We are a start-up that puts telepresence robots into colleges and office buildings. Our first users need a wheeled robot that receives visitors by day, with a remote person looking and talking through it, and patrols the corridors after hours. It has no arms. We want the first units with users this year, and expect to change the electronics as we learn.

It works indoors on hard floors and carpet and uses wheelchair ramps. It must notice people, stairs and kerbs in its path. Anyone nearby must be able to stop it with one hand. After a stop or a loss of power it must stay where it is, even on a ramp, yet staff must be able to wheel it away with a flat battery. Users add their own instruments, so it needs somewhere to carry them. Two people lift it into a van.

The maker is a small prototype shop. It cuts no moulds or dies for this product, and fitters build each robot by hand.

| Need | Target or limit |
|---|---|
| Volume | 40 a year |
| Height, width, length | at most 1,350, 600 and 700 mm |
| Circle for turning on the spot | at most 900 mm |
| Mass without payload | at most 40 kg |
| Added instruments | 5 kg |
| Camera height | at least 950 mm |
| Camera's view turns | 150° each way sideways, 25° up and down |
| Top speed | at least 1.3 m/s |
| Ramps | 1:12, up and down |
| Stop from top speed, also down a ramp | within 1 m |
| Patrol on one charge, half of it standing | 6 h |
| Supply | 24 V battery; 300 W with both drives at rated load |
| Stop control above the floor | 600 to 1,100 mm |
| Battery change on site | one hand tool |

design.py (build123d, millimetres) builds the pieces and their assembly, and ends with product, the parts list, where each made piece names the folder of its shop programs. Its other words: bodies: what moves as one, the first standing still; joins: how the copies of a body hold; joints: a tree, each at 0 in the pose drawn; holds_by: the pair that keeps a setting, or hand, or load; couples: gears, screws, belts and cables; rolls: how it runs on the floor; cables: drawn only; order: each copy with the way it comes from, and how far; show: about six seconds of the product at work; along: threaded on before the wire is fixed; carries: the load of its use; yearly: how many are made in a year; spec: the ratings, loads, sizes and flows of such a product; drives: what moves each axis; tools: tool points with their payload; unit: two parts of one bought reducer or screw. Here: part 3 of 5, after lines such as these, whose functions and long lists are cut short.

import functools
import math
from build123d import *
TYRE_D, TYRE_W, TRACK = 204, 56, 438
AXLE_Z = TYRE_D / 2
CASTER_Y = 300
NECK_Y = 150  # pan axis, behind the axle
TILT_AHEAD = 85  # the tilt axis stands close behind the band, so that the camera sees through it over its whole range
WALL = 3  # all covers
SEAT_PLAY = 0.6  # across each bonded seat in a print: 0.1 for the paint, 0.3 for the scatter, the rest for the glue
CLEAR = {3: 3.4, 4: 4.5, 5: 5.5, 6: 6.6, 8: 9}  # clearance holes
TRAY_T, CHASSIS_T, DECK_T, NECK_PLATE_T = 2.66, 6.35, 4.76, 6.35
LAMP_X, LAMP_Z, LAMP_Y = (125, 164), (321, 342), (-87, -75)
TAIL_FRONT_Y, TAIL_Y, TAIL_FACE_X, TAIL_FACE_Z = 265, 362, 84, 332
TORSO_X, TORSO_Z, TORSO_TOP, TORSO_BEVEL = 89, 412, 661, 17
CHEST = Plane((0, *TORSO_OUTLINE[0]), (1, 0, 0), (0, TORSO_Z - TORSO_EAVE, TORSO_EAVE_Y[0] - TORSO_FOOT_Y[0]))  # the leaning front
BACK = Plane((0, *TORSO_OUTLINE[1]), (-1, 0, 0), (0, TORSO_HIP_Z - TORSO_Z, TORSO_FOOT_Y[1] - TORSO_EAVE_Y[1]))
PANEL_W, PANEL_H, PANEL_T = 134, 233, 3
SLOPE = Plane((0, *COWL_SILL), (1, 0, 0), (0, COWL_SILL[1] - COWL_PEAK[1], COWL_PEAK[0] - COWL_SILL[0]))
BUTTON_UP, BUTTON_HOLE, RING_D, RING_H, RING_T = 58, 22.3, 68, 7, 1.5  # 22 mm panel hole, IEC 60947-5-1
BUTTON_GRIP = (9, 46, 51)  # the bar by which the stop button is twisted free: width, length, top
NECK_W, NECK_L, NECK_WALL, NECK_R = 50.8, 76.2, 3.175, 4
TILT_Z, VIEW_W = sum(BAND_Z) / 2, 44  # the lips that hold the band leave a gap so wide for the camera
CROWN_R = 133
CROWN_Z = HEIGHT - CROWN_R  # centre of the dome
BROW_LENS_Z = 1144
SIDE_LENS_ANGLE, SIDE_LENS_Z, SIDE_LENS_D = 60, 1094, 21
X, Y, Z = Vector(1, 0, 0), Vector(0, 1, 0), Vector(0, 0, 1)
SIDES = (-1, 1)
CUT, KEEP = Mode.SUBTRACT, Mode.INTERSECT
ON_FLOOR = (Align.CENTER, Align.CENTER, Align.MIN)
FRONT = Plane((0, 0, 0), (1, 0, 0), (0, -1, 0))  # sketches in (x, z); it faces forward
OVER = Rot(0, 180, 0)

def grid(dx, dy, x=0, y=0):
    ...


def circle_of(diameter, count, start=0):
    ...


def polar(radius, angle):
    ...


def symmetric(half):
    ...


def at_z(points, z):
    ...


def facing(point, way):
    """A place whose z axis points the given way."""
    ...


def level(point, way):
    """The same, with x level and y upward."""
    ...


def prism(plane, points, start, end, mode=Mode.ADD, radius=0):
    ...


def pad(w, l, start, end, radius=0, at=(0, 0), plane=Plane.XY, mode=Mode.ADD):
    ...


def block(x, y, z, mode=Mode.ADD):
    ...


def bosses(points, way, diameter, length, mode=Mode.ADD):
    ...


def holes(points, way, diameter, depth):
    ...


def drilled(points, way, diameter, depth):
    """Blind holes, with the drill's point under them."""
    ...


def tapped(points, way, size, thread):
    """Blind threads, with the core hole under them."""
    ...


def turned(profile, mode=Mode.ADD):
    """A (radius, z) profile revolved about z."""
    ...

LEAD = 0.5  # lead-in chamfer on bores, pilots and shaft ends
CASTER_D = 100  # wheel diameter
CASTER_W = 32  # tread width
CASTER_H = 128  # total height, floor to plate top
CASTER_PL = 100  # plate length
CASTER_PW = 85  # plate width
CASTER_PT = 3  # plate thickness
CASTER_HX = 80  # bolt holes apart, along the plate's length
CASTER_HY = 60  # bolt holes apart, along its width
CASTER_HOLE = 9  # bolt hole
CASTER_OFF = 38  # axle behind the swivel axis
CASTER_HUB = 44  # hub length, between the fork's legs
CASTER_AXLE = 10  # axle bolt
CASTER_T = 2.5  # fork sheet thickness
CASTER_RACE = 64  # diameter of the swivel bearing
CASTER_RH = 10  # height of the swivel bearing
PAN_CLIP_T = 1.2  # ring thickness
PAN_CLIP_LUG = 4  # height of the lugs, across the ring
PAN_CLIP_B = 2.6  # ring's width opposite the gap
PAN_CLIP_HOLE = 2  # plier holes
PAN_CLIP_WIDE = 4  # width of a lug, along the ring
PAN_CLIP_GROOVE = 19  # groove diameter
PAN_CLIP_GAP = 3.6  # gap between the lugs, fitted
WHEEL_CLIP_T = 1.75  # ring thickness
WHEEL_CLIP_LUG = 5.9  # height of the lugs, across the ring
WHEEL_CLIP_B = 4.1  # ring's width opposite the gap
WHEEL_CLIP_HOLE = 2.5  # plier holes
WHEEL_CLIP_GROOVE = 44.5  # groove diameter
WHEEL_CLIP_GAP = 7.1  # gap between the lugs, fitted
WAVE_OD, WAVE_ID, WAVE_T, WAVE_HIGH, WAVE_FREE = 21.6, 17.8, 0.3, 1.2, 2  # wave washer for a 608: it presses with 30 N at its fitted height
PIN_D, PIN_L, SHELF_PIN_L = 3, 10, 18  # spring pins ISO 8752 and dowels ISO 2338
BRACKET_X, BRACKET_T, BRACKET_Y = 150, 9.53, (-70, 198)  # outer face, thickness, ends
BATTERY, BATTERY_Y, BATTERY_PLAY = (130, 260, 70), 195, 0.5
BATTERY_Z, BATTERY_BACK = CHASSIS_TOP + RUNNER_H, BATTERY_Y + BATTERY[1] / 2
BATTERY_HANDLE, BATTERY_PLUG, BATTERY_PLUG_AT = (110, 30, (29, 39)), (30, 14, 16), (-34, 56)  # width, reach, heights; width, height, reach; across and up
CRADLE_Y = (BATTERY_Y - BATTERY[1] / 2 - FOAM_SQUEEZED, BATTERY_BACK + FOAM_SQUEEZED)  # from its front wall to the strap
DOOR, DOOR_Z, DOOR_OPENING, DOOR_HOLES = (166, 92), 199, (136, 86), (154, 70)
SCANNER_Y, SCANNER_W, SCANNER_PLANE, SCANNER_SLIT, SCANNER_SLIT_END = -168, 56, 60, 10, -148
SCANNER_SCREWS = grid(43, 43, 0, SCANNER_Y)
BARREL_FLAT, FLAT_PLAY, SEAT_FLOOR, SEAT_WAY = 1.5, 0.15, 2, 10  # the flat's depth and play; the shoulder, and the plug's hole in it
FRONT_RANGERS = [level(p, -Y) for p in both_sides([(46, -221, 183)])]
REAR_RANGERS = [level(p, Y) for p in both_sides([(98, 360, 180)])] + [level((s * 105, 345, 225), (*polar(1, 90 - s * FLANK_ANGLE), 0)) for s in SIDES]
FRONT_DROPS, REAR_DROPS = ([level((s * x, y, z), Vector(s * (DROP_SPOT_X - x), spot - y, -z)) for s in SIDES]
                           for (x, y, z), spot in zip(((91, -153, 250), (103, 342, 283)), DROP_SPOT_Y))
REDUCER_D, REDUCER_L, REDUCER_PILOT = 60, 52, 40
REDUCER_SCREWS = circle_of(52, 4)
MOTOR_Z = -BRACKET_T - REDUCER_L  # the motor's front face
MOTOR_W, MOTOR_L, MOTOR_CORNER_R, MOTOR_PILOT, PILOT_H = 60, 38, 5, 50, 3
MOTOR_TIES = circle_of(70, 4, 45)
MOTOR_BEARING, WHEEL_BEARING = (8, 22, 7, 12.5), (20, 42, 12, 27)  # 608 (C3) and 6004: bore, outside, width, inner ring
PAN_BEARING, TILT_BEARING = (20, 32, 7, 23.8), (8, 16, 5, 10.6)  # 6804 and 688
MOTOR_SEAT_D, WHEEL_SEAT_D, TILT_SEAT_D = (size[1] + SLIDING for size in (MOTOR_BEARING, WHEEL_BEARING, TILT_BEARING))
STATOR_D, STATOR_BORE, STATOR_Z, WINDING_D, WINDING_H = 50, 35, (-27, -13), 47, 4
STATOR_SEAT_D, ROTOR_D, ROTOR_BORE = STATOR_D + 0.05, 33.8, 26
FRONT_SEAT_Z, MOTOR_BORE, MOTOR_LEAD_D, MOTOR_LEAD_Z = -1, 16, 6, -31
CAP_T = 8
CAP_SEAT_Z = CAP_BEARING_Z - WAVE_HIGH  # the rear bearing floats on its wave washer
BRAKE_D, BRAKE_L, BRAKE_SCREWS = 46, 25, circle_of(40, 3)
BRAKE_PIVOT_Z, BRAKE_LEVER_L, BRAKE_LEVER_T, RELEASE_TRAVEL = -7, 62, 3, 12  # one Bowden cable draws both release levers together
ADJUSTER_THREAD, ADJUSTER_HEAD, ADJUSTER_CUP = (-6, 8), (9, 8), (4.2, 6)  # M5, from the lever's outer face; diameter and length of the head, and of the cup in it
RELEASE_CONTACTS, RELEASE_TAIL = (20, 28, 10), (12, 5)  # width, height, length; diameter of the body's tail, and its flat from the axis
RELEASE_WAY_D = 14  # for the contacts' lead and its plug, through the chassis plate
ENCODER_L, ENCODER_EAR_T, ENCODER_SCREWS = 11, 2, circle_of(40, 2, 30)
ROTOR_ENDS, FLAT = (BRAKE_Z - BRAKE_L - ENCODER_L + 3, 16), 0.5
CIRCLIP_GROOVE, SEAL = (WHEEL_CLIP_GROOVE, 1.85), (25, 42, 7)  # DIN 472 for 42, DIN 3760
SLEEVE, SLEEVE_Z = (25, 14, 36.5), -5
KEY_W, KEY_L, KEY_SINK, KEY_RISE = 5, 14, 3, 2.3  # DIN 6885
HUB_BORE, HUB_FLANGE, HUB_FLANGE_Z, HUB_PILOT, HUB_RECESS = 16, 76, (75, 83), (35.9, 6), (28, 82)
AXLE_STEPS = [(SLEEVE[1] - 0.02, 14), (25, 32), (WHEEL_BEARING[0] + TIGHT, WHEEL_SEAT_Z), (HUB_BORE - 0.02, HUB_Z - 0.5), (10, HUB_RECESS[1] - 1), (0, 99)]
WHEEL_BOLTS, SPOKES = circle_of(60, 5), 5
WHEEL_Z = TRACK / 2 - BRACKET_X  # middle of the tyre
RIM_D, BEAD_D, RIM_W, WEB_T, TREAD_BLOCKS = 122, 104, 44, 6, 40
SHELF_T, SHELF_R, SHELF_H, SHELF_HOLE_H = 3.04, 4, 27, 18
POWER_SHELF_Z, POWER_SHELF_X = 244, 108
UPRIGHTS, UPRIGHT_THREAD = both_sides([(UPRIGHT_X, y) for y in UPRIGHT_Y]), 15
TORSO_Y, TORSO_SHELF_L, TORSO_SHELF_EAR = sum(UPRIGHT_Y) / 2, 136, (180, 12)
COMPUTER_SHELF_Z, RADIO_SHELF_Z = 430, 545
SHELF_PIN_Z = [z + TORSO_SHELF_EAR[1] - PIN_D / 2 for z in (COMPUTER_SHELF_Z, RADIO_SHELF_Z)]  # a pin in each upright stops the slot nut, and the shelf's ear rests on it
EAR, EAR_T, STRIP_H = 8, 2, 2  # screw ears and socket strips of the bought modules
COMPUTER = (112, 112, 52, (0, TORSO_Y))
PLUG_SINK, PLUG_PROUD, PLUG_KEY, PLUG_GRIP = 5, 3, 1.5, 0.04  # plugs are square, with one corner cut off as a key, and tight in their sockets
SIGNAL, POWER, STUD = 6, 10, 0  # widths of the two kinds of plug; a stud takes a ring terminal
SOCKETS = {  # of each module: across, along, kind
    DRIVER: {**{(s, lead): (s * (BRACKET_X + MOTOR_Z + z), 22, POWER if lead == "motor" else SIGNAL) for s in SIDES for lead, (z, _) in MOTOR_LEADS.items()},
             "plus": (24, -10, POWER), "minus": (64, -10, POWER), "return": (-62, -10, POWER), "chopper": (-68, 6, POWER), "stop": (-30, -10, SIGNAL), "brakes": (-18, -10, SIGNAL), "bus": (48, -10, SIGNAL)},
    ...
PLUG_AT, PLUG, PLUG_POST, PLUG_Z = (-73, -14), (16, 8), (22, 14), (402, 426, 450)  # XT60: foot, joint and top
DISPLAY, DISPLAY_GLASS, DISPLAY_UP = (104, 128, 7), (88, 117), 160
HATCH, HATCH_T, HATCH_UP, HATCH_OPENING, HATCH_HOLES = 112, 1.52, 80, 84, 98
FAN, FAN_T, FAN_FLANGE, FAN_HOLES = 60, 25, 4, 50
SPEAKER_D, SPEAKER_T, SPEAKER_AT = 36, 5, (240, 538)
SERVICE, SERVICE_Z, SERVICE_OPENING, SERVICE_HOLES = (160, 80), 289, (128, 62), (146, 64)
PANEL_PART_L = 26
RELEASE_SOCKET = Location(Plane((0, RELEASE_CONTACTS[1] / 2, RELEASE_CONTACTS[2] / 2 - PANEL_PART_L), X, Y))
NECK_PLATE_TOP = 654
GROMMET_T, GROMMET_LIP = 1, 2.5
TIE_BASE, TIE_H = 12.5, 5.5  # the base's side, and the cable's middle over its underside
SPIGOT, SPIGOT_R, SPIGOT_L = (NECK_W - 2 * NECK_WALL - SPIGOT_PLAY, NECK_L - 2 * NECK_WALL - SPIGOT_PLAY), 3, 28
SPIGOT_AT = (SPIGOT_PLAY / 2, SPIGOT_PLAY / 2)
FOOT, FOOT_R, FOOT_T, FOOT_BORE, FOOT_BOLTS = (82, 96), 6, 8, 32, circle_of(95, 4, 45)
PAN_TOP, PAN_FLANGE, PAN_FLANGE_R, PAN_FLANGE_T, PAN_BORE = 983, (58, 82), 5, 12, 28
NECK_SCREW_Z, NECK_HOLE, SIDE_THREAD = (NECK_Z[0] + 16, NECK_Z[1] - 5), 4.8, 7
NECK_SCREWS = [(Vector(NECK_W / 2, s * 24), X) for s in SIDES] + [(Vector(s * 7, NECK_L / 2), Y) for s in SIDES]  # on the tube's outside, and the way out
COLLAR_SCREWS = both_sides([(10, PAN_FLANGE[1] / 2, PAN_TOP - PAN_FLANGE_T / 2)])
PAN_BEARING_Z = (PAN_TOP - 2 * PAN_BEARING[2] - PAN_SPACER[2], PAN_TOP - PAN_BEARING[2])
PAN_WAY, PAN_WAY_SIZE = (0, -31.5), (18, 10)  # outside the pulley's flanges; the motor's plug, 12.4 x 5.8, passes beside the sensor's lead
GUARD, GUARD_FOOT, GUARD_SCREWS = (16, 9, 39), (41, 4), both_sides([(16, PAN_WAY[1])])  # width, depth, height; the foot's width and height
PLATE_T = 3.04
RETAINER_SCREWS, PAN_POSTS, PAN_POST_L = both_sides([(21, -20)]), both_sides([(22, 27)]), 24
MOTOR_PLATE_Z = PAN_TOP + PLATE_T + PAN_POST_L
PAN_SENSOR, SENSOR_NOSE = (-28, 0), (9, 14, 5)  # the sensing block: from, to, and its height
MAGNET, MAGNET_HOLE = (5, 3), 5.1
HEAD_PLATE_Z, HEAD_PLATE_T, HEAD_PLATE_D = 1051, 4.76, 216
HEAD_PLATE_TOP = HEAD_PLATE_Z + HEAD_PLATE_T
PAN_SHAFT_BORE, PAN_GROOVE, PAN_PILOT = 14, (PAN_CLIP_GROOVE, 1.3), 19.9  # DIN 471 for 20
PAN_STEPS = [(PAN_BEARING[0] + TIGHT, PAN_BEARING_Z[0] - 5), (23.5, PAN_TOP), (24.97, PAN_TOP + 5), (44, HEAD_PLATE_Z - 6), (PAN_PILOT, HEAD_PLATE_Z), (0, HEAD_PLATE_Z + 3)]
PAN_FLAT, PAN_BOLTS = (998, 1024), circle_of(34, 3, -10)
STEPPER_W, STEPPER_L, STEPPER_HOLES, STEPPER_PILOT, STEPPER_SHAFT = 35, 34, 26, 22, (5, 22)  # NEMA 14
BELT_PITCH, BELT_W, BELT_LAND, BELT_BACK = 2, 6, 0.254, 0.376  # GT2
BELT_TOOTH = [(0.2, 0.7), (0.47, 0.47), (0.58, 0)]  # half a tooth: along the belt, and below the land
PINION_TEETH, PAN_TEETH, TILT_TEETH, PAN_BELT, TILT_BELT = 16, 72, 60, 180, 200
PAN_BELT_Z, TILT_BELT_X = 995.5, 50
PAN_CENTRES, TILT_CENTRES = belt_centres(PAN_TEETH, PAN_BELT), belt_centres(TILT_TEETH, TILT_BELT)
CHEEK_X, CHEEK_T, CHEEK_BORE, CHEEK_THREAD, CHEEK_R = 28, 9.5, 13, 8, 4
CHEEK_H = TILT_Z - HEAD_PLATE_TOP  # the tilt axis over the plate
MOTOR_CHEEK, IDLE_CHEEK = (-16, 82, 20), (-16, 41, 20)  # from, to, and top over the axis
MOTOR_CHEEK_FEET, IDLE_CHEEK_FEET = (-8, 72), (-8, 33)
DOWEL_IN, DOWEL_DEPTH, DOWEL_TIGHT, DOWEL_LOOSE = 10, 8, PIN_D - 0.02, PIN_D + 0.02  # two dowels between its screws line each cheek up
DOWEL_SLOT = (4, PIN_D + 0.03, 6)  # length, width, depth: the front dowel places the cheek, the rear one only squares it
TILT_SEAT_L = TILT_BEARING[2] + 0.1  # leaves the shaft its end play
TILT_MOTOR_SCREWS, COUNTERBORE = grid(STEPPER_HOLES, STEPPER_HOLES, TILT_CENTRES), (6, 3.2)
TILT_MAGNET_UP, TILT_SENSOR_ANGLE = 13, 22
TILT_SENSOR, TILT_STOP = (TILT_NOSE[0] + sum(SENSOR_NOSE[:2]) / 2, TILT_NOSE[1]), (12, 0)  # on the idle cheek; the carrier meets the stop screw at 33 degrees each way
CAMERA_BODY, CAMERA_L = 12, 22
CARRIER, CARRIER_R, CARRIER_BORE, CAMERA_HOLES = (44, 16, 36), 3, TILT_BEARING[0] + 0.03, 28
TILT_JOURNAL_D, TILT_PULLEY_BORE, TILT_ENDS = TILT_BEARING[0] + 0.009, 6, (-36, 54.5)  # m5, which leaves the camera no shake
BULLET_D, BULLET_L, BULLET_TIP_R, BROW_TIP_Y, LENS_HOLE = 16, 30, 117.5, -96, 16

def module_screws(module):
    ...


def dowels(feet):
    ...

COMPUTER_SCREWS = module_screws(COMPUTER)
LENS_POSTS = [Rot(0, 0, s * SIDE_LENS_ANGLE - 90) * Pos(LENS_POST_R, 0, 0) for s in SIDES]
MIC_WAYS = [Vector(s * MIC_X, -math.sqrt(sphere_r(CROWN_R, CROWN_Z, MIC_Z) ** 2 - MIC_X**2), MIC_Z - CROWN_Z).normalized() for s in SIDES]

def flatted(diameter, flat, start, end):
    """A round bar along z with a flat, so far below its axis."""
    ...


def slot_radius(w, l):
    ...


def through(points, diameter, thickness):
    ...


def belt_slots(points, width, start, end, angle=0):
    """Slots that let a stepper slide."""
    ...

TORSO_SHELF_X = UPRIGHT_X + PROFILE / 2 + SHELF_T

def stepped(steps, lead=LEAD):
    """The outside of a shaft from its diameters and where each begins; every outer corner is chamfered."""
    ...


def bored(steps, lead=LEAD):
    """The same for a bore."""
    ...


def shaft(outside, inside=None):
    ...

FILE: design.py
PAN_OUTSIDE = stepped([(d, z - PAN_TOP) for d, z in PAN_STEPS])
PAN_INSIDE = bored([(PAN_SHAFT_BORE, PAN_OUTSIDE[0][1]), (0, PAN_OUTSIDE[-1][1])])
PAN_GROOVE_Z = PAN_BEARING_Z[0] - PAN_TOP - PAN_GROOVE[1]
PAN_FLAT_X = 11.5
PAN_MAGNET, PAN_MAGNET_SINK = (-PAN_FLAT_X, 0, MOTOR_PLATE_Z + PLATE_T + SENSOR_NOSE[2] / 2 - PAN_TOP), 2


def make_pan_shaft():
    groove_d, groove_w = PAN_GROOVE
    with BuildPart() as spindle:
        shaft(PAN_OUTSIDE, PAN_INSIDE)
        turned([(groove_d / 2, PAN_GROOVE_Z), (11, PAN_GROOVE_Z), (11, PAN_GROOVE_Z + groove_w), (groove_d / 2, PAN_GROOVE_Z + groove_w)], CUT)
        block((-20, -PAN_FLAT_X), (-10, 10), [z - PAN_TOP for z in PAN_FLAT], CUT)  # for the set screw and the home magnet
        drilled([PAN_MAGNET], X, MAGNET_HOLE, PAN_MAGNET_SINK)
        holes(at_z(PAN_BOLTS, HEAD_PLATE_Z - PAN_TOP), -Z, 4, 7)
    return spindle.part


# ================================================================ milled pieces
def mouth(point, way, diameter):
    """The lead-in chamfer of a bore."""
    with Locations(facing(point, way)):
        Cone(diameter / 2 + LEAD, diameter / 2, LEAD, align=ON_FLOOR, mode=CUT)


def make_motor_housing():
    seat = FRONT_SEAT_Z - MOTOR_BEARING[2]
    with BuildPart() as housing:
        pad(MOTOR_W, MOTOR_W, -MOTOR_L, 0, MOTOR_CORNER_R)
        Cylinder(MOTOR_PILOT / 2 - 0.02, PILOT_H, align=ON_FLOOR)
        holes([(0, 0, STATOR_Z[1])], -Z, STATOR_SEAT_D, MOTOR_L)
        mouth((0, 0, -MOTOR_L), Z, STATOR_SEAT_D)
        holes([(0, 0, seat)], -Z, WINDING_D, MOTOR_L)
        holes([(0, 0, FRONT_SEAT_Z)], -Z, MOTOR_SEAT_D, MOTOR_L)
        mouth((0, 0, seat), Z, MOTOR_SEAT_D)
        holes([(0, 0, PILOT_H)], -Z, MOTOR_BORE, MOTOR_L)
        holes(at_z(MOTOR_TIES, 0), -Z, CLEAR[4], MOTOR_L)
        holes([(0, 0, MOTOR_LEAD_Z)], Y, MOTOR_LEAD_D, MOTOR_W)
    return housing.part


def make_motor_cap():
    with BuildPart() as cap:  # steel, for the brake disc to rub on
        pad(MOTOR_W, MOTOR_W, -CAP_T, 0, MOTOR_CORNER_R)
        Cylinder(MOTOR_PILOT / 2, PILOT_H, align=ON_FLOOR)
        holes([(0, 0, CAP_SEAT_Z)], Z, MOTOR_SEAT_D, CAP_T + PILOT_H)
        mouth((0, 0, PILOT_H), -Z, MOTOR_SEAT_D)
        holes([(0, 0, 0)], -Z, MOTOR_BORE, CAP_T)
        holes(at_z(MOTOR_TIES, 0), -Z, CLEAR[4], CAP_T)
        holes(at_z(BRAKE_SCREWS, PILOT_H), -Z, 3, CAP_T + PILOT_H)
    return cap.part


def spigot_threads(z):
    for p, out in NECK_SCREWS:
        tapped([p - out * NECK_WALL + Z * z], -out, 4, SIDE_THREAD)


def make_neck_foot():
    with BuildPart() as foot:
        pad(*FOOT, 0, FOOT_T, FOOT_R)
        pad(*SPIGOT, FOOT_T, FOOT_T + SPIGOT_L, SPIGOT_R, SPIGOT_AT)
        chamfer(foot.edges().group_by(Axis.Z)[-1], LEAD)
        through([(0, 0)], FOOT_BORE, FOOT_T + SPIGOT_L)
        through(FOOT_BOLTS, CLEAR[5], FOOT_T)
        spigot_threads(NECK_SCREW_Z[0] - NECK_PLATE_TOP)
    return foot.part


def make_pan_housing():
    length = PAN_FLANGE_T + SPIGOT_L
    with BuildPart() as housing:  # its top is z = 0
        pad(*PAN_FLANGE, -PAN_FLANGE_T, 0, PAN_FLANGE_R)
        pad(*SPIGOT, -length, -PAN_FLANGE_T, SPIGOT_R, SPIGOT_AT)
        chamfer(housing.edges().group_by(Axis.Z)[0], LEAD)
        holes([(0, 0, 0)], -Z, PAN_BORE, length)
        holes([(0, 0, 0)], -Z, PAN_BEARING[1], PAN_TOP - PAN_BEARING_Z[0])
        mouth((0, 0, 0), -Z, PAN_BEARING[1])
        with BuildSketch(), Locations(PAN_WAY):
            SlotOverall(*PAN_WAY_SIZE)
        extrude(amount=-length, mode=CUT)
        tapped(at_z(RETAINER_SCREWS + GUARD_SCREWS, 0), -Z, 3, SIDE_THREAD)
        tapped(at_z(PAN_POSTS, 0), -Z, 4, SIDE_THREAD)
        tapped([(x, y, z - PAN_TOP) for x, y, z in COLLAR_SCREWS], -Y, 4, SIDE_THREAD + 1)
        spigot_threads(NECK_SCREW_Z[1] - PAN_TOP)
    return housing.part


def cheek_outline(size):
    start, end, top = size
    return [(start, -CHEEK_H), (end, -CHEEK_H), (end, top), (start, top)]


def cheek(size, feet, seat_z, way):
    """A plate on the tilt axis, which is z; x points rearward and y up."""
    prism(Plane.XY, cheek_outline(size), 0, CHEEK_T, radius=CHEEK_R)
    through([(0, 0)], CHEEK_BORE, CHEEK_T)
    holes([(0, 0, seat_z)], way, TILT_SEAT_D, TILT_SEAT_L)
    mouth((0, 0, seat_z), way, TILT_SEAT_D)
    tapped([(x, -CHEEK_H, CHEEK_T / 2) for x in feet], Y, 4, CHEEK_THREAD)
    front, rear = [(x, -CHEEK_H, CHEEK_T / 2) for x in dowels(feet)]
    drilled([front], Y, DOWEL_LOOSE, DOWEL_DEPTH)
    with BuildSketch(Plane(rear, X, Y)) as slot:
        SlotOverall(*DOWEL_SLOT[:2])
    extrude(slot.sketch, amount=DOWEL_SLOT[2], mode=CUT)


def make_motor_cheek():
    with BuildPart() as plate:
        cheek(MOTOR_CHEEK, MOTOR_CHEEK_FEET, 0, Z)
        belt_slots([(TILT_CENTRES, 0)], STEPPER_PILOT + 0.2, 0, CHEEK_T)
        belt_slots(TILT_MOTOR_SCREWS, CLEAR[3], 0, CHEEK_T)
        belt_slots(TILT_MOTOR_SCREWS, COUNTERBORE[0], CHEEK_T - COUNTERBORE[1], CHEEK_T)
    return plate.part


def make_idle_cheek():
    with BuildPart() as plate:
        cheek(IDLE_CHEEK, IDLE_CHEEK_FEET, CHEEK_T, -Z)
        through([TILT_SENSOR], 3, CHEEK_T)
        through([TILT_STOP], 4, CHEEK_T)
    return plate.part


TILT_MAGNET = (-CARRIER[0] / 2, -TILT_MAGNET_UP, CARRIER[1] / 2)


def make_camera_carrier():
    w, t, h = CARRIER
    with BuildPart() as carrier:  # lies on its camera face; the shaft runs along x
        pad(w, h, 0, t, CARRIER_R)
        holes([(-w / 2, 0, t / 2)], X, CARRIER_BORE, w)
        for s in SIDES:
            mouth((s * w / 2, 0, t / 2), -s * X, CARRIER_BORE)
        through(grid(CAMERA_HOLES, CAMERA_HOLES), CLEAR[3], t)
        holes([(0, 0, t)], -Z, 4, t / 2)
        drilled([TILT_MAGNET], X, MAGNET_HOLE, MAGNET[1])
    return carrier.part


# ================================================================ standard parts
SOCKET_HEAD = {3: (5.5, 3, 2.5), 4: (7, 4, 3), 5: (8.5, 5, 4), 6: (10, 6, 5), 8: (13, 8, 6)}  # ISO 4762: head, height, key
BUTTON_HEAD = {3: (5.7, 1.65, 2), 4: (7.6, 2.2, 2.5), 5: (9.5, 2.75, 3), 6: (10.5, 3.3, 4)}  # ISO 7380


def hexagon(across, start, end, mode=Mode.ADD):
    prism(Plane.XY, circle_of(across / math.cos(math.pi / 6), 6), start, end, mode)


@functools.cache
def make_screw(standard, d, length):
    head, high, key = (SOCKET_HEAD if standard == "ISO4762" else BUTTON_HEAD)[d]
    r, h = d / 2, head / 2
    crown = [(h, 0.9 * high), (h - 0.1 * high, high)] if standard == "ISO4762" else [(h, 0.15 * high), (0.9 * h, 0.4 * high), (0.62 * key, high)]
    with BuildPart() as screw:
        turned([(0, -length), (0.77 * r, -length), (r, 0.12 * d - length), (r, 0), (h, 0), *crown, (0, high)])
        hexagon(key, 0.45 * high, high, CUT)
    return screw.part


def make_set_screw(d, length):
    with BuildPart() as screw:
        turned([(0, -length), (0.385 * d, -length), (d / 2, 0.12 * d - length), (d / 2, 0), (0, 0)])
        hexagon(d / 2, -0.4 * length, 0, CUT)
    return screw.part


def make_lock_nut(d, across, body, high):
    with BuildPart() as nut:
        hexagon(across, 0, body)
        bosses([(0, 0, body)], Z, 0.92 * across, high - body)
        through([(0, 0)], d, high)
    return nut.part


def make_thin_nut(d, across, high):
    with BuildPart() as nut:
        hexagon(across, 0, high)
        through([(0, 0)], d, high)
    return nut.part


def make_ring(outside, bore, start, end):
    """Washers, inserts and bearing rings."""
    with BuildPart() as ring:
        turned([(bore / 2, start), (outside / 2, start), (outside / 2, end), (bore / 2, end)])
    return ring.part


def raceway(bearing, play):
    """The groove of the inner ring, and with play the balls that run in it."""
    _, _, width, inner = bearing
    r, middle = inner / 2 + play, width / 2
    return [(r, 0.7 * width), (r - 0.1 * width, middle + 0.1 * width), (r - 0.1 * width, middle - 0.1 * width), (r, 0.3 * width)]


def make_inner_ring(bearing):
    bore, _, width, inner = bearing
    with BuildPart() as ring:
        turned([(inner / 2, 0), (bore / 2, 0), (bore / 2, width), (inner / 2, width), *raceway(bearing, 0)])
    return ring.part


def make_outer_ring(bearing):
    """With the balls and shields, which lie a little below the faces."""
    _, outside, width, inner = bearing
    r, land, shield = outside / 2, (3 * outside + inner) / 8, inner / 2 + 0.05
    with BuildPart() as ring:
        turned([(shield, 0.3), (land, 0.3), (land, 0), (r, 0), (r, width), (land, width), (land, width - 0.3), (shield, width - 0.3), *raceway(bearing, 0.05)])
    return ring.part


def make_pan_clip_ring():
    inner = PAN_CLIP_GROOVE / 2  # it sits on the groove's floor
    across = PAN_CLIP_GAP / 2 + PAN_CLIP_WIDE / 2  # from the middle to a plier hole
    with BuildPart() as ring:
        with BuildSketch() as flat:
            with Locations((0, 0.2 * PAN_CLIP_B)):
                Circle(inner + 0.8 * PAN_CLIP_B)  # off centre: the ring thins towards its lugs
            with Locations((-across, -0.6 * inner), (across, -0.6 * inner)):
                Rectangle(PAN_CLIP_WIDE, inner + PAN_CLIP_LUG, align=(Align.CENTER, Align.MAX))
            Circle(inner + PAN_CLIP_LUG, mode=Mode.INTERSECT)
            Circle(inner, mode=Mode.SUBTRACT)
            Rectangle(PAN_CLIP_GAP, inner + 2 * PAN_CLIP_LUG, align=(Align.CENTER, Align.MAX), mode=Mode.SUBTRACT)
            fillet(flat.vertices(), 0.15 * PAN_CLIP_B)
            down = math.sqrt((inner + PAN_CLIP_LUG - PAN_CLIP_HOLE) ** 2 - across**2)
            with Locations((-across, -down), (across, -down)):
                Circle(PAN_CLIP_HOLE / 2, mode=Mode.SUBTRACT)  # for the pliers
        extrude(amount=PAN_CLIP_T)
    return ring.part


def make_wheel_clip_ring():
    outer = WHEEL_CLIP_GROOVE / 2  # it presses on the groove's floor
    reach, across = outer - WHEEL_CLIP_LUG + WHEEL_CLIP_HOLE, WHEEL_CLIP_GAP / 2 + WHEEL_CLIP_HOLE  # a plier hole from the middle of the ring, and of the gap
    turn = math.asin(across / reach)
    with BuildPart() as ring:
        with BuildSketch() as flat:
            Circle(outer + WHEEL_CLIP_B)
            with Locations((0, -0.2 * WHEEL_CLIP_B)):
                Circle(outer - 0.8 * WHEEL_CLIP_B, mode=Mode.SUBTRACT)  # off centre: the ring thins towards its lugs
            with Locations(Location((0, 0, 0), (0, 0, math.degrees(turn)))):
                with Locations((-WHEEL_CLIP_GAP / 4, -outer)):
                    Rectangle(2 * WHEEL_CLIP_HOLE + WHEEL_CLIP_GAP / 2, 2 * WHEEL_CLIP_LUG)
            mirror(about=Plane.YZ)
            Circle(outer, mode=Mode.INTERSECT)
            Rectangle(WHEEL_CLIP_GAP, 2 * outer, align=(Align.CENTER, Align.MAX), mode=Mode.SUBTRACT)
            fillet(flat.vertices(), 0.2 * WHEEL_CLIP_B)
            with Locations(*[(side * across, -reach * math.cos(turn)) for side in (-1, 1)]):
                Circle(WHEEL_CLIP_HOLE / 2, mode=Mode.SUBTRACT)  # for the pliers
        extrude(amount=WHEEL_CLIP_T)
    return ring.part


def wave_edge(radius):
    wave = (WAVE_HIGH - WAVE_T) / 2
    return Edge.make_spline([(*polar(radius, a), wave + polar(wave, 3 * a)[0]) for a in range(0, 360, 10)], periodic=True)


def make_wave_washer():
    with BuildPart() as washer:
        extrude(Face.make_surface_from_curves(wave_edge(WAVE_ID / 2), wave_edge(WAVE_OD / 2)), amount=WAVE_T, dir=Z)
    return washer.part


def make_dowel():
    with BuildPart() as dowel:
        shaft(stepped([(PIN_D, 0), (0, PIN_L)], 0.3))
    return dowel.part


def make_spring_pin(length):
    with BuildPart() as pin:  # its slot is closed, as it is when driven in
        shaft(stepped([(PIN_D, 0), (0, length)], 0.3), [(0.3 * PIN_D, 0), (0.3 * PIN_D, length)])
    return pin.part


def make_shaft_seal():
    bore, outside, width = SEAL
    a, b = bore / 2, outside / 2 + 0.1  # its rubber coat is oversize
    with BuildPart() as seal:
        turned([(b, 0), (b, width), (a + 1, width), (a, 3), (a, 2), (a + 2, 1), (a + 3, width - 1.5), (b - 1.5, width - 1.5), (b - 1.5, 0)])
    return seal.part


def make_key():
    with BuildPart() as key:
        with BuildSketch(Plane.YZ):
            SlotOverall(KEY_L, KEY_W, rotation=90)
        extrude(amount=KEY_W)
    return key.part


def make_slot_nut(d):
    """Its z = 0 is the profile's face."""
    with BuildPart() as nut:
        prism(FRONT, symmetric([(2.9, -5.6), (5.2, -3.3), (5.2, -1.8), (2.95, -1.8), (2.95, -0.4)]), -6, 6)
        holes([(0, 0, 0)], -Z, d, 6)
    return nut.part


def make_standoff(d, across, length, stud):
    with BuildPart() as standoff:
        hexagon(across, 0, length)
        bosses([(0, 0, 0)], -Z, d, stud)
        holes([(0, 0, length)], -Z, d, 6.5)
    return standoff.part


def make_grommet(slot, thickness):
    """A strip of U section that runs round the edge of a slot."""
    w, l, _ = slot
    radius = slot_radius(w, l)
    with BuildPart() as strip:
        pad(w, l, 0, thickness, radius)
        for z in (-GROMMET_T, thickness):
            pad(w + 2 * GROMMET_LIP, l + 2 * GROMMET_LIP, z, z + GROMMET_T, radius + GROMMET_LIP)
        pad(w - 2 * GROMMET_T, l - 2 * GROMMET_T, -GROMMET_T, thickness + GROMMET_T, radius - GROMMET_T, mode=CUT)
    return strip.part


def make_release_grommet():
    r, bore = RELEASE_WAY_D / 2, RELEASE_WAY_D / 2 - 2
    with BuildPart() as grommet:
        turned([(bore, -GROMMET_T), (r + 1, -GROMMET_T), (r + 1, 0), (r, 0), (r, CHASSIS_T), (r + GROMMET_LIP, CHASSIS_T), (r + GROMMET_LIP, CHASSIS_T + GROMMET_T), (bore, CHASSIS_T + GROMMET_T)])
    return grommet.part


def make_cable_tie(bundle):
    """Drawn closed on its adhesive base; the cable runs along x."""
    with BuildPart() as tie:
        pad(TIE_BASE, TIE_BASE, 0, 2, 1.5)
        pad(6, 6, 0, TIE_H - bundle / 2 - 0.1)
        bosses([(-1.25, 0, TIE_H)], X, bundle + 2, 2.5)
        holes([(-1.25, 0, TIE_H)], X, bundle, 2.5)
    return tie.part


def make_magnet():
    with BuildPart() as magnet:
        Cylinder(MAGNET[0] / 2, MAGNET[1], align=ON_FLOOR)
        chamfer(magnet.edges().filter_by(GeomType.CIRCLE), 0.15)
    return magnet.part


# ================================================================ bought units
def make_tyre():
    r, w, bead, flange = TYRE_D / 2, TYRE_W / 2, BEAD_D / 2, RIM_D / 2
    with BuildPart() as tyre:
        with BuildSketch(Plane.XZ):
            with BuildLine():
                Polyline((flange, -RIM_W / 2), (bead, -RIM_W / 2), (bead, RIM_W / 2), (flange, RIM_W / 2))
                for s in SIDES:
                    ThreePointArc((flange, s * RIM_W / 2), (r - 23, s * w), (r - 6, s * (w - 5)))
                ThreePointArc((r - 6, 5 - w), (r, 0), (r - 6, w - 5))
            make_face()
        revolve(axis=Axis.Z)
        for z in (-10, 10):  # two grooves all round
            turned([(r - 5, z - 1), (r + 1, z - 1.5), (r + 1, z + 1.5), (r - 5, z + 1)], CUT)
        for s in SIDES:  # and two rows of blocks, half a pitch apart
            with Locations((0, 0, s * (w / 2 + 1))), PolarLocations(r, TREAD_BLOCKS, 90 * (s + 1) / TREAD_BLOCKS + 2):
                Box(9, 4.5, w - 1, rotation=(0, -12 * s, 0), mode=CUT)
    return tyre.part


def make_rim():
    bead, flange, w = BEAD_D / 2, RIM_D / 2, RIM_W / 2
    web = HUB_FLANGE_Z[1] - WHEEL_Z
    pilot = HUB_PILOT[0] / 2 + 0.05
    with BuildPart() as rim:
        turned([(bead - 4, -w - 3), (flange, -w - 3), (flange, -w), (bead, -w), (bead, w), (flange, w), (flange, w + 2), (flange - 3, w + 3.5), (bead + 1, w + 3.5),
                (bead - 2, web + WEB_T), (pilot, web + WEB_T), (pilot, web), (bead - 4, web)])
        for k in range(SPOKES):  # windows between the spokes
            a = (k + 0.5) * 360 / SPOKES
            prism(Plane.XY, [polar(23, a - 12), polar(bead - 4.5, a - 27), polar(bead - 4.5, a), polar(bead - 4.5, a + 27), polar(23, a + 12)], web - 1, w + 4, CUT, 3)
        holes(at_z(WHEEL_BOLTS, web), Z, CLEAR[6], WEB_T)
    return rim.part


def make_caster_plate():
    with BuildPart() as plate:
        with Locations((0, 0, -CASTER_PT / 2)):
            Box(CASTER_PL, CASTER_PW, CASTER_PT)
        fillet(plate.edges().filter_by(Axis.Z), 2.5 * CASTER_PT)
        with GridLocations(CASTER_HX, CASTER_HY, 2, 2):
            Hole(CASTER_HOLE / 2)
        with Locations((0, 0, -CASTER_PT)):  # upper ball race
            Cone(0.36 * CASTER_RACE, 0.46 * CASTER_RACE, 0.45 * CASTER_RH, rotation=(180, 0, 0), align=(Align.CENTER, Align.CENTER, Align.MIN))
        floor = CASTER_PT + CASTER_RH + CASTER_T
        with Locations((0, 0, -floor / 2 - 0.2)):  # king pin, riveted under the fork
            Cylinder(CASTER_AXLE / 2 + 1, floor + 0.4 - CASTER_PT)
        with Locations((0, 0, -floor - 0.2)):
            Cone(0.8 * CASTER_AXLE + 1, 0.6 * CASTER_AXLE, 0.3 * CASTER_AXLE, rotation=(180, 0, 0), align=(Align.CENTER, Align.CENTER, Align.MIN))
        Cylinder(0.8 * CASTER_AXLE, CASTER_PT, mode=Mode.SUBTRACT)  # the pin's head lies sunk in the plate
    return plate.part


def make_caster_fork():
    top, axle = -CASTER_PT - CASTER_RH, CASTER_D / 2 - CASTER_H
    with BuildPart() as fork:
        with BuildSketch(Plane.YZ):  # bent sheet: a crown and two legs
            with Locations((0, top - CASTER_H)):
                RectangleRounded(CASTER_HUB + 2 * CASTER_T, 2 * CASTER_H, 2.5 * CASTER_T)
                RectangleRounded(CASTER_HUB, 2 * CASTER_H - 2 * CASTER_T, 1.5 * CASTER_T, mode=Mode.SUBTRACT)
        extrude(amount=2 * CASTER_D, both=True)
        with BuildSketch(Plane.XZ):  # outline from the side
            with Locations((-CASTER_OFF, axle)):
                Circle(1.3 * CASTER_AXLE)
            with Locations((0, top - CASTER_RH / 2)):
                Rectangle(CASTER_RACE, CASTER_RH)
            make_hull()
        extrude(amount=CASTER_D, both=True, mode=Mode.INTERSECT)
        with Locations((0, 0, top)):  # lower ball race
            Cone(CASTER_RACE / 2, 0.46 * CASTER_RACE, 0.5 * CASTER_RH, align=(Align.CENTER, Align.CENTER, Align.MIN))
        with Locations((0, 0, top)):
            Cylinder(CASTER_AXLE / 2 + 1.1, 3 * CASTER_RH, mode=Mode.SUBTRACT)
        with Locations(Location((-CASTER_OFF, 0, axle), (90, 0, 0))):
            Cylinder(CASTER_AXLE / 2, CASTER_HUB + 2 * CASTER_T + 1.6 * CASTER_AXLE)
        for side in (-1, 1):  # bolt head and nut
            with BuildSketch(Plane((-CASTER_OFF, side * (CASTER_HUB / 2 + CASTER_T), axle), (1, 0, 0), (0, side, 0))):
                RegularPolygon(0.8 * CASTER_AXLE, 6, major_radius=False)
            extrude(amount=0.65 * CASTER_AXLE)
    return fork.part


def make_caster_wheel():
    with BuildPart() as wheel:
        with Locations(Location((-CASTER_OFF, 0, CASTER_D / 2 - CASTER_H), (90, 0, 0))):
            Cylinder(CASTER_D / 2, CASTER_W)
        fillet(wheel.edges().filter_by(GeomType.CIRCLE), 0.16 * CASTER_W)
        for side in (-1, 1):
            with Locations(Location((-CASTER_OFF, side * CASTER_W / 2, CASTER_D / 2 - CASTER_H), (90, 0, 0))):
                Cylinder(0.38 * CASTER_D, 0.06 * CASTER_W, mode=Mode.SUBTRACT)  # the rim lies in from the tread
                Cylinder(0.33 * CASTER_D, 0.6 * CASTER_W, mode=Mode.SUBTRACT)
        with Locations(Location((-CASTER_OFF, 0, CASTER_D / 2 - CASTER_H), (90, 0, 0))):
            Cylinder(0.9 * CASTER_AXLE + 2, CASTER_HUB - 0.4)
            Cylinder(CASTER_AXLE / 2 + 0.1, 2 * CASTER_HUB, mode=Mode.SUBTRACT)
    return wheel.part


def make_reducer_case():
    with BuildPart() as case:  # its output face is z = 0
        Cylinder(REDUCER_D / 2, REDUCER_L, align=(Align.CENTER, Align.CENTER, Align.MAX))
        pad(MOTOR_W, MOTOR_W, -REDUCER_L, 12 - REDUCER_L, MOTOR_CORNER_R)
        Cylinder(REDUCER_PILOT / 2 - 0.02, 3, align=ON_FLOOR)
        holes([(0, 0, -REDUCER_L)], Z, MOTOR_PILOT, PILOT_H + 0.5)
        holes([(0, 0, -REDUCER_L)], Z, 18.1, 19)
        holes([(0, 0, 11.9 - REDUCER_L)], Z, 22.1, 8)  # the sun's bearing
        holes([(0, 0, 19 - REDUCER_L)], Z, 44, 20.2)  # room of the gears
        holes([(0, 0, 3)], -Z, 17.1, 20)
        holes(at_z(REDUCER_SCREWS, 0), -Z, 5, 10)
        holes(at_z(MOTOR_TIES, -REDUCER_L), Z, 4, 11)
    return case.part


def make_reducer_output():
    end = BRACKET_T + AXLE_STEPS[0][1] - 1
    with BuildPart() as output:  # planet carrier and keyed shaft
        shaft(stepped([(43, 19.1 - REDUCER_L), (17, 39.1 - REDUCER_L), (SLEEVE[1] - 0.02, BRACKET_T + SLEEVE_Z - 0.3), (0, end)], 0.3))
        holes([(0, 0, 19 - REDUCER_L)], Z, 10.2, 14)
        block((0, SLEEVE[1] / 2 + KEY_W - KEY_SINK), (-KEY_W / 2, KEY_W / 2), (end - KEY_L - 2, end - 2))
    return output.part


def d_bore(diameter, start, end):
    """A bore for a shaft with a flat at +x."""
    with BuildSketch(Plane.XY.offset(start)) as hole:
        Circle(diameter / 2)
        with Locations((diameter - FLAT, 0)):
            Rectangle(diameter, diameter, mode=CUT)
    extrude(hole.sketch, amount=end - start, mode=CUT)


def make_reducer_input():
    with BuildPart() as sun:
        shaft(stepped([(18, 4 - REDUCER_L), (22, 12 - REDUCER_L), (10, 18.9 - REDUCER_L), (0, 32 - REDUCER_L)], 0.3))
        d_bore(MOTOR_BEARING[0] + 0.02, -REDUCER_L, ROTOR_ENDS[1] + 1.5 - REDUCER_L)
    return sun.part


def make_stator():
    low, high = STATOR_Z
    with BuildPart() as stator:
        with BuildSketch(Plane.XY.offset(low - WINDING_H)):  # 18 coils, which stand out at both ends of the stack
            with PolarLocations(20.3, 18):
                Rectangle(4.4, 5.4)
        extrude(amount=high - low + 2 * WINDING_H)
        add(make_ring(STATOR_D, STATOR_BORE, low, high))
        add(make_ring(46, 35.5, low - WINDING_H - 1.2, low - WINDING_H))  # Hall board
    return stator.part


def make_magnet_rotor():
    with BuildPart() as rotor:
        add(make_ring(ROTOR_D, ROTOR_BORE, *STATOR_Z))
        with Locations((0, 0, sum(STATOR_Z) / 2)), PolarLocations(ROTOR_D / 2, 20):
            Box(3, 0.8, 20, mode=CUT)
    return rotor.part


def make_brake_body():
    with BuildPart() as body:  # hangs from z = 0; coil, armature plate and three sleeves
        add(make_ring(BRAKE_D, 11, -BRAKE_L, -4))
        bosses(at_z(BRAKE_SCREWS, 0), -Z, 5, 4)
        holes(at_z(BRAKE_SCREWS, 0), -Z, 3.2, BRAKE_L)
        holes(at_z(ENCODER_SCREWS, -BRAKE_L), Z, 3, 6)
        for s in SIDES:  # pivots of the release lever
            bosses([(s * (BRAKE_D / 2 - 0.5), 0, BRAKE_PIVOT_Z)], s * X, 1.8, 5.5)
    return body.part


def make_brake_lever():
    r, low, high = BRAKE_D / 2 + 0.8, BRAKE_PIVOT_Z - BRAKE_LEVER_T / 2, BRAKE_PIVOT_Z + BRAKE_LEVER_T / 2
    with BuildPart() as lever:  # a yoke that lifts the armature plate
        add(make_ring(2 * r + 8, 2 * r, low, high))
        block((-2 * r, 2 * r), (-2 * r, -4), (low, high), CUT)
        block((-5, 5), (r + 1, BRAKE_LEVER_L + 5), (low, high))
        holes([(-2 * r, 0, BRAKE_PIVOT_Z)], X, 1.9, 4 * r)
        holes([(0, BRAKE_LEVER_L, low)], Z, 5, BRAKE_LEVER_T)
    return lever.part


def make_cable_adjuster():
    (start, end), (head_d, head_l) = ADJUSTER_THREAD, ADJUSTER_HEAD
    with BuildPart() as adjuster:  # its cup takes the sheath on the left lever, and the wire's nipple on the right one
        shaft(stepped([(5, start), (head_d, end), (0, end + head_l)]))
        holes([(0, 0, start)], Z, 2, end + head_l - start)
        holes([(0, 0, end + head_l)], -Z, *ADJUSTER_CUP)
    return adjuster.part


def make_brake_disc():
    with BuildPart() as disc:
        bosses([(0, 0, -0.05)], -Z, 34, 3.9)
        bosses([(0, 0, -1)], -Z, 10.8, 7)
        d_bore(MOTOR_BEARING[0] + 0.02, -9, 0)
    return disc.part


def make_encoder_body():
    with BuildPart() as body:  # hangs from z = 0, on two ears between the heads of the brake's screws
        bosses([(0, 0, 0)], -Z, 33, ENCODER_L)
        with BuildSketch():
            SlotCenterPoint((0, 0), ENCODER_SCREWS[0], 8)
        extrude(amount=-ENCODER_EAR_T)
        block((-6, 6), (0, 21), (-2, -9))
        holes([(0, 0, -2)], -Z, 28.5, ENCODER_L - 3.5)
        holes([(0, 0, 0)], -Z, 9, 2)
        holes(at_z(ENCODER_SCREWS, 0), -Z, 3.2, ENCODER_EAR_T)
    return body.part


def make_encoder_disc():
    with BuildPart() as disc:
        bosses([(0, 0, -2.1)], -Z, 12, 6)
        bosses([(0, 0, -4)], -Z, 26.8, 1)
        d_bore(MOTOR_BEARING[0] + 0.02, -9, 0)
    return disc.part


def make_battery():
    (w, l, h), (grip_w, reach, heights) = BATTERY, BATTERY_HANDLE
    with BuildPart() as pack:
        pad(w, l, 0, h, 5)
        pad(grip_w, 2 * reach, *heights, 10, (0, l / 2))  # handle
        pad(grip_w - 16, reach - 7, *heights, 3, (0, (l + reach - 7) / 2), mode=CUT)
        prism(Plane((BATTERY_PLUG_AT[0], l / 2, BATTERY_PLUG_AT[1]), X, Y), keyed(BATTERY_PLUG[0] - 4, BATTERY_PLUG[1] - 4), -2 * PLUG_SINK, 0, CUT)
    return pack.part


def make_battery_plug():
    w, h, reach = BATTERY_PLUG
    with BuildPart() as plug:  # the leads leave its upper side
        pad(w, h, 0, reach, 2)
        prism(Plane.XY, keyed(w - 4 + PLUG_GRIP, h - 4 + PLUG_GRIP), -2 * PLUG_SINK, 0)
    return plug.part


def keyed(w, l):
    return [(-w / 2, -l / 2), (w / 2, -l / 2), (w / 2, l / 2 - PLUG_KEY), (w / 2 - PLUG_KEY, l / 2), (-w / 2, l / 2)]


def socket(plane, width=SIGNAL):
    prism(plane, keyed(width, width), -PLUG_SINK, 0, CUT)


def make_lead_plug(width):
    with BuildPart() as plug:
        prism(Plane.XY, keyed(width + PLUG_GRIP, width + PLUG_GRIP), -PLUG_SINK, PLUG_PROUD)
    return plug.part


def terminals(module):
    for x, y, kind in SOCKETS[module].values():
        top = (x, y, module[2] + STRIP_H)
        if kind == STUD:
            bosses([top], Z, 10, 1)
            bosses([top], Z, 5, PLUG_PROUD)
        else:
            socket(Plane(top, X, Z), kind)

def make_module(module):
    """A cased unit with two screw ears and its sockets on top."""
    w, l, h, _ = module
    with BuildPart() as unit:
        pad(w, l + 2 * EAR, 0, EAR_T, 2)
        pad(w, l, 0, h, 2)
        pad(w - 1, l - 1, h, h + STRIP_H, 1.5)
        terminals(module)
        through(module_screws((w, l, h, (0, 0))), CLEAR[3], EAR_T)
    return unit.part


def make_computer():
    w, l, h, _ = COMPUTER
    with BuildPart() as unit:
        pad(w, l + 2 * EAR, 0, EAR_T, 2)
        pad(w, l, 0, h, 6)
        with Locations((0, -14, h)), GridLocations(9, 0, 11, 1):  # cooling fins
            Box(5, 60, 16, mode=CUT)
        pad(w - 10, 28, h, h + STRIP_H, 1, (0, 36))
        terminals(COMPUTER)
        through([(x, y - TORSO_Y) for x, y in COMPUTER_SCREWS], CLEAR[3], EAR_T)
    return unit.part


def make_scanner():
    r = SCANNER_W / 2
    with BuildPart() as scanner:
        pad(SCANNER_W, SCANNER_W, 0, SCANNER_PLANE - 14, 6)
        turned([(0, 0), (r - 2, 0), (r - 2, SCANNER_PLANE - 10), (r - 5, SCANNER_PLANE + 10), (r - 7, SCANNER_PLANE + 13), (0, SCANNER_PLANE + 13)])
        through([(x, y - SCANNER_Y) for x, y in SCANNER_SCREWS], 4, 8)
    return scanner.part


def make_barrel(diameter, length, eye):
    """A round sensor, camera or microphone that looks along z from z = 0."""
    with BuildPart() as barrel:
        turned([(0, -0.6), (eye / 2, -0.6), (eye / 2, 0), (diameter / 2, 0), (diameter / 2, -length), (0, -length)])
    return barrel.part


def make_keyed_barrel(diameter, length, eye):
    with BuildPart() as barrel:
        add(make_barrel(diameter, length, eye))
        chamfer([e for e in barrel.edges().filter_by(GeomType.CIRCLE) if e.radius > eye / 2 + 1], LEAD)
        block((-diameter, diameter), (-diameter, BARREL_FLAT - diameter / 2), (-length, 0), CUT)
    return barrel.part


def make_sensor(diameter, length, eye):
    with BuildPart() as sensor:
        add(make_keyed_barrel(diameter, length, eye))
        socket(Plane(Pos(0, 0, -length) * OVER))
    return sensor.part


def make_marker_lamp():
    with BuildPart() as lamp:
        pad(LAMP_X[1] - LAMP_X[0] - SEAT_PLAY, LAMP_Z[1] - LAMP_Z[0] - SEAT_PLAY, 0, LAMP_Y[1] - LAMP_Y[0] - 2, 1)
        with Locations((0, 0, LAMP_Y[1] - LAMP_Y[0] - 2)), GridLocations(0, 4, 1, 5):  # fluted lens
            Box(34, 1.2, 1, mode=CUT)
        socket(Plane(OVER))
    return lamp.part


def make_plug(start, end):
    with BuildPart() as plug:
        pad(*PLUG, 0, end - start, 1.5)
        with Locations((0, 0, (end - start) / 2 + 3)), GridLocations(0, PLUG[1], 1, 2):  # finger grips
            Box(9, 1, 8, mode=CUT)
    return plug.part


def make_display():
    with BuildPart() as display:
        pad(*DISPLAY[:2], -DISPLAY[2], 0, 1)
        pad(*DISPLAY_GLASS, 0, PANEL_T, 1)
        pad(50, 30, -DISPLAY[2] - 4, -DISPLAY[2])
    return display.part


def make_pilot_lamp():
    with BuildPart() as lamp:
        turned([(0, -3), (2.9, -3), (2.9, 0), (2.5, 0), (2.5, PANEL_T), (1.5, PANEL_T + 1.5), (0, PANEL_T + 2)])
    return lamp.part


def make_speaker():
    r = SPEAKER_D / 2
    with BuildPart() as speaker:
        turned([(0, -1.5), (r - 3, -0.5), (r - 3, 0), (r, 0), (r, -2), (r - 8, -3.5), (r - 8, -SPEAKER_T), (0, -SPEAKER_T)])
    return speaker.part


def make_fan():
    with BuildPart() as fan:  # it blows out along z; the rotor is drawn in one with the frame
        for z in (-FAN_T, -FAN_FLANGE):
            pad(FAN, FAN, z, z + FAN_FLANGE, 4)
        bosses([(0, 0, 0)], -Z, FAN - 0.4, FAN_T)
        holes([(0, 0, 0)], -Z, FAN - 3, FAN_T)
        bosses([(0, 0, 0)], -Z, 31, FAN_T - 0.5)
        with Locations((0, 0, -1.5)), PolarLocations(22, 3, 90):  # struts
            Box(14, 3.8, 3)
        with Locations((0, 0, -14)), PolarLocations(19.5, 7):  # blades
            Box(13, 20, 1, rotation=(55, 0, 0))
        holes(at_z(grid(FAN_HOLES, FAN_HOLES), 0), -Z, 4.3, FAN_T)
    return fan.part


def make_panel_part(thread, length=PANEL_PART_L):
    r = thread / 2
    with BuildPart() as part:  # knob, button or pins are drawn in one with the body
        turned([(0, -length), (r - 2, -length), (r - 2, -14), (r, -14), (r, 0), (r + 2.5, 0), (r + 2.5, 2), (r - 2, 3), (r - 2, 6), (0, 6)])
    return part.part


def make_release_body():
    with BuildPart() as body:
        add(make_panel_part(16))
        holes([(0, 0, 6)], -Z, 6.1, PANEL_PART_L + 2)
        block((-RELEASE_TAIL[0], RELEASE_TAIL[0]), (-RELEASE_TAIL[0], -RELEASE_TAIL[1]), (-PANEL_PART_L, RELEASE_CONTACTS[2] - PANEL_PART_L), CUT)
    return body.part


def make_release_knob():
    with BuildPart() as knob:  # pulled, it frees both brakes; a quarter turn holds it out
        turned([(0, 5 - PANEL_PART_L), (3, 5 - PANEL_PART_L), (3, 6), (5, 6), (5, 14), (12, 17), (12, 22), (0, 23)])
    return knob.part


def make_release_contacts():
    w, h, l = RELEASE_CONTACTS
    with BuildPart() as contacts:  # they clip on to the body's flatted tail, and the knob's stem forces both open in its first millimetre
        pad(w, h, -PANEL_PART_L, l - PANEL_PART_L, 2)
        add(flatted(*RELEASE_TAIL, -PANEL_PART_L, l - PANEL_PART_L), mode=CUT)
        socket(Plane(RELEASE_SOCKET))
    return contacts.part


def make_panel_nut(thread):
    with BuildPart() as nut:
        hexagon(thread + 4, -3, 0)
        holes([(0, 0, 0)], -Z, thread, 3)
    return nut.part


def make_stop_body():
    with BuildPart() as body:  # its collar seats on z = 0
        turned([(0, -15), (11, -15), (11, 0), (23, 0), (23, 11), (9, 13), (9, 24), (0, 24)])
    return body.part


def make_stop_head():
    with BuildPart() as head:
        with BuildSketch(Plane.XZ):
            with BuildLine():
                Polyline((0, 45), (0, 30), (9.1, 30), (9.1, 18), (24, 18), (26, 21), (26, 35))
                ThreePointArc((26, 35), (14, 42.4), (0, 45))
            make_face()
        revolve(axis=Axis.Z)
        pad(*BUTTON_GRIP[:2], 32, BUTTON_GRIP[2], 4)
        fillet(head.edges().group_by(Axis.Z)[-1], 2)
    return head.part


def make_stop_contacts():
    with BuildPart() as contacts:
        pad(38, 20, -45, -15, 1)
        holes(at_z(grid(26, 10), -45), Z, 5.5, 1.5)
    return contacts.part


def make_stepper():
    with BuildPart() as motor:  # its flange is z = 0
        pad(STEPPER_W, STEPPER_W, -STEPPER_L, 0)
        chamfer(motor.edges().filter_by(Axis.Z), 3)
        Cylinder(STEPPER_PILOT / 2, 2, align=ON_FLOOR)
        holes([(0, 0, 2)], -Z, STEPPER_SHAFT[0] + 0.1, 9)
        holes([(0, 0, -7)], -Z, 19.4, STEPPER_L - 13)
        holes(at_z(grid(STEPPER_HOLES, STEPPER_HOLES), 0), -Z, 3, 4.5)
    return motor.part


def make_stepper_rotor():
    d, length = STEPPER_SHAFT
    with BuildPart() as rotor:
        shaft(stepped([(19, 6.1 - STEPPER_L), (d, -7.1), (0, length)], 0.3))
        block((d / 2 - FLAT, d), (-d, d), (5, length), CUT)
    return rotor.part


def pitch_radius(teeth):
    return teeth * BELT_PITCH / math.tau


def make_pulley(teeth, bore, hub_d, hub_l, screw):
    """The belt runs about z = 0; the hub, with its set screw at +x, lies below."""
    r, face = pitch_radius(teeth) - BELT_LAND, BELT_W + 1
    flange = math.ceil(r + 1.5)
    with BuildPart() as pulley:
        with BuildSketch(Plane.XY.offset(-face / 2)):
            Circle(r)
            with PolarLocations(r - 0.15, teeth):
                Circle(0.6, mode=CUT)
        extrude(amount=face)
        bosses([(0, 0, face / 2), (0, 0, -face / 2 - 1)], Z, 2 * flange, 1)
        bosses([(0, 0, -face / 2 - 1)], -Z, hub_d, hub_l)
        holes([(0, 0, face)], -Z, bore, 30)
        holes([(0, 0, -face / 2 - 1 - hub_l / 2)], X, screw, hub_d)
    return pulley.part


def make_belt(teeth, centres):
    """Round the large pulley at the origin and the pinion at +x."""
    big, small = pitch_radius(teeth), pitch_radius(PINION_TEETH)
    lean = math.asin((big - small) / centres)
    wrap, run = big * (math.pi / 2 + lean), centres * math.cos(lean)
    half = wrap + run + small * (math.pi / 2 - lean)

    def point(s, out):
        """So far along the belt from the back of the large pulley, and so far outside the pitch line."""
        straight = min(max(s - wrap, 0), run)
        past = max(s - wrap - run, 0)
        angle = math.pi - min(s, wrap) / big - past / small
        x, y = polar((small if past else big) + out, math.degrees(angle))
        return (x + centres, y) if past else (x + straight * math.cos(lean), y - straight * math.sin(lean))

    tooth = [(-u, depth) for u, depth in BELT_TOOTH[::-1]] + BELT_TOOTH
    upper = [point(s, -BELT_LAND - depth) for k in range(round(half / BELT_PITCH) + 1) for u, depth in tooth if 0 < (s := k * BELT_PITCH + u) < half]
    (ax, ay), (bx, by) = point(wrap, BELT_BACK), point(wrap + run, BELT_BACK)
    with BuildPart() as belt:
        with BuildSketch():
            with BuildLine():
                Line((ax, ay), (bx, by))
                ThreePointArc((bx, by), point(half, BELT_BACK), (bx, -by))
                Line((bx, -by), (ax, -ay))
                ThreePointArc((ax, -ay), point(0, BELT_BACK), (ax, ay))
            make_face()
        extrude(amount=BELT_W / 2, both=True)
        prism(Plane.XY, upper + [(x, -y) for x, y in upper[::-1]], -BELT_W, BELT_W, CUT)
    return belt.part


def make_camera():
    with BuildPart() as camera:  # its back is z = 0, and it looks along z
        pad(36, 36, 0, CAMERA_BODY, 3)
        turned([(0, CAMERA_BODY), (10, CAMERA_BODY), (10, CAMERA_L), (8, CAMERA_L), (7, CAMERA_L - 1.5), (0, CAMERA_L - 0.5)])
        through(grid(CAMERA_HOLES, CAMERA_HOLES), 3, 6)
    return camera.part


def make_home_sensor():
    with BuildPart() as sensor:
        pad(SENSOR_NOSE[0] + 5.5, 10, 0, 2, 1, (SENSOR_NOSE[0] / 2 - 1.75, 0))
        block(SENSOR_NOSE[:2], (-3, 3), (0, SENSOR_NOSE[2]))
        through([(0, 0)], CLEAR[3], 2)
    return sensor.part


# ================================================================ where the copies stand; left comes before right
HERE = Location()
HEAD = Pos(0, NECK_Y, 0)
TILT = Location(Plane((0, NECK_Y - TILT_AHEAD, TILT_Z), Y, X))
DRIVES = [Location((s * BRACKET_X, 0, AXLE_Z), (0, s * 90, 0)) for s in SIDES]
MOTORS = [drive * Pos(0, 0, MOTOR_Z) for drive in DRIVES]
CASTER = Pos(0, CASTER_Y, CASTER_H)
TRAILING = CASTER * Rot(0, 0, -90)
PANEL = Location(CHEST) * Pos(0, 0, -PANEL_T)
HATCH_AT = Location(BACK) * Pos(0, HATCH_UP, 0)
SERVICE_AT = Location(Plane((0, TAIL_Y, SERVICE_Z), X, Y))
BUTTON = Location(SLOPE) * Pos(0, BUTTON_UP, 0)
STOP = BUTTON * Pos(0, 0, RING_T)
CAMERA_BACK = (0, NECK_Y - TILT_AHEAD - CARRIER[1] / 2, TILT_Z)
CARRIER_AT = Location(Plane(CAMERA_BACK, X, Y))
POWER_TOP, COMPUTER_TOP, RADIO_TOP = (z + SHELF_T for z in (POWER_SHELF_Z, COMPUTER_SHELF_Z, RADIO_SHELF_Z))
MOTOR_PLATE_TOP = MOTOR_PLATE_Z + PLATE_T
STEPPERS = [HEAD * Pos(0, PAN_CENTRES, MOTOR_PLATE_TOP) * OVER, TILT * Pos(TILT_CENTRES, 0, CHEEK_X)]
PINIONS = [HEAD * Pos(0, PAN_CENTRES, PAN_BELT_Z) * OVER, TILT * Pos(TILT_CENTRES, 0, TILT_BELT_X)]
PAN_PULLEY, TILT_PULLEY = HEAD * Pos(0, 0, PAN_BELT_Z) * OVER, TILT * Pos(0, 0, TILT_BELT_X)
PINION_SIZE, PAN_PULLEY_SIZE, TILT_PULLEY_SIZE = (PINION_TEETH, 5, 13, 6, 3), (PAN_TEETH, 25, 34, 8, 4), (TILT_TEETH, TILT_PULLEY_BORE, 20, 7, 4)  # teeth, bore, hub, set screw
HOME_SENSORS = [HEAD * Pos(*PAN_SENSOR, MOTOR_PLATE_TOP), TILT * Pos(*TILT_SENSOR, -CHEEK_X) * Rot(0, 0, 180)]
MAGNETS = [HEAD * Pos(PAN_MAGNET_SINK, 0, PAN_TOP) * facing(PAN_MAGNET, -X), CARRIER_AT * Pos(MAGNET[1], 0, 0) * facing(TILT_MAGNET, -X)]
LENS_WAYS = [Vector(*polar(1, s * SIDE_LENS_ANGLE - 90)) for s in SIDES]
LENS_POSTS_AT = [HEAD * Pos(0, 0, HEAD_PLATE_TOP) * post for post in LENS_POSTS]
BULLETS = [HEAD * level(way * BULLET_TIP_R + Z * SIDE_LENS_Z, way) for way in LENS_WAYS] + [HEAD * level((0, BROW_TIP_Y, BROW_LENS_Z), -Y)]
MICS = [HEAD * facing(Z * CROWN_Z + way * (CROWN_R - WALL - 1), way) for way in MIC_WAYS]
RANGERS, DROPS = FRONT_RANGERS + REAR_RANGERS, FRONT_DROPS + REAR_DROPS
LAMPS = [Location(Plane((s * sum(LAMP_X) / 2, LAMP_Y[1] - 1, sum(LAMP_Z) / 2), X, -Y)) for s in SIDES]
STRAP_AT = Location(FRONT.offset(-CRADLE_Y[1] - PLATE_T))
DOOR_AT = Location(Plane((0, TAIL_Y, DOOR_Z), X, Y))
BATTERY_SOCKET = Location(Plane((BATTERY_PLUG_AT[0], BATTERY_BACK, BATTERY_Z + BATTERY_PLUG_AT[1]), X, Y))
SHELF_PINS = [facing((math.copysign(TORSO_SHELF_X - SHELF_PIN_L, x), y, z), math.copysign(1, x) * X) for z in SHELF_PIN_Z for x, y in UPRIGHTS]
SPEAKERS = [facing((s * (TORSO_X - WALL - 2), *SPEAKER_AT), s * X) for s in SIDES]
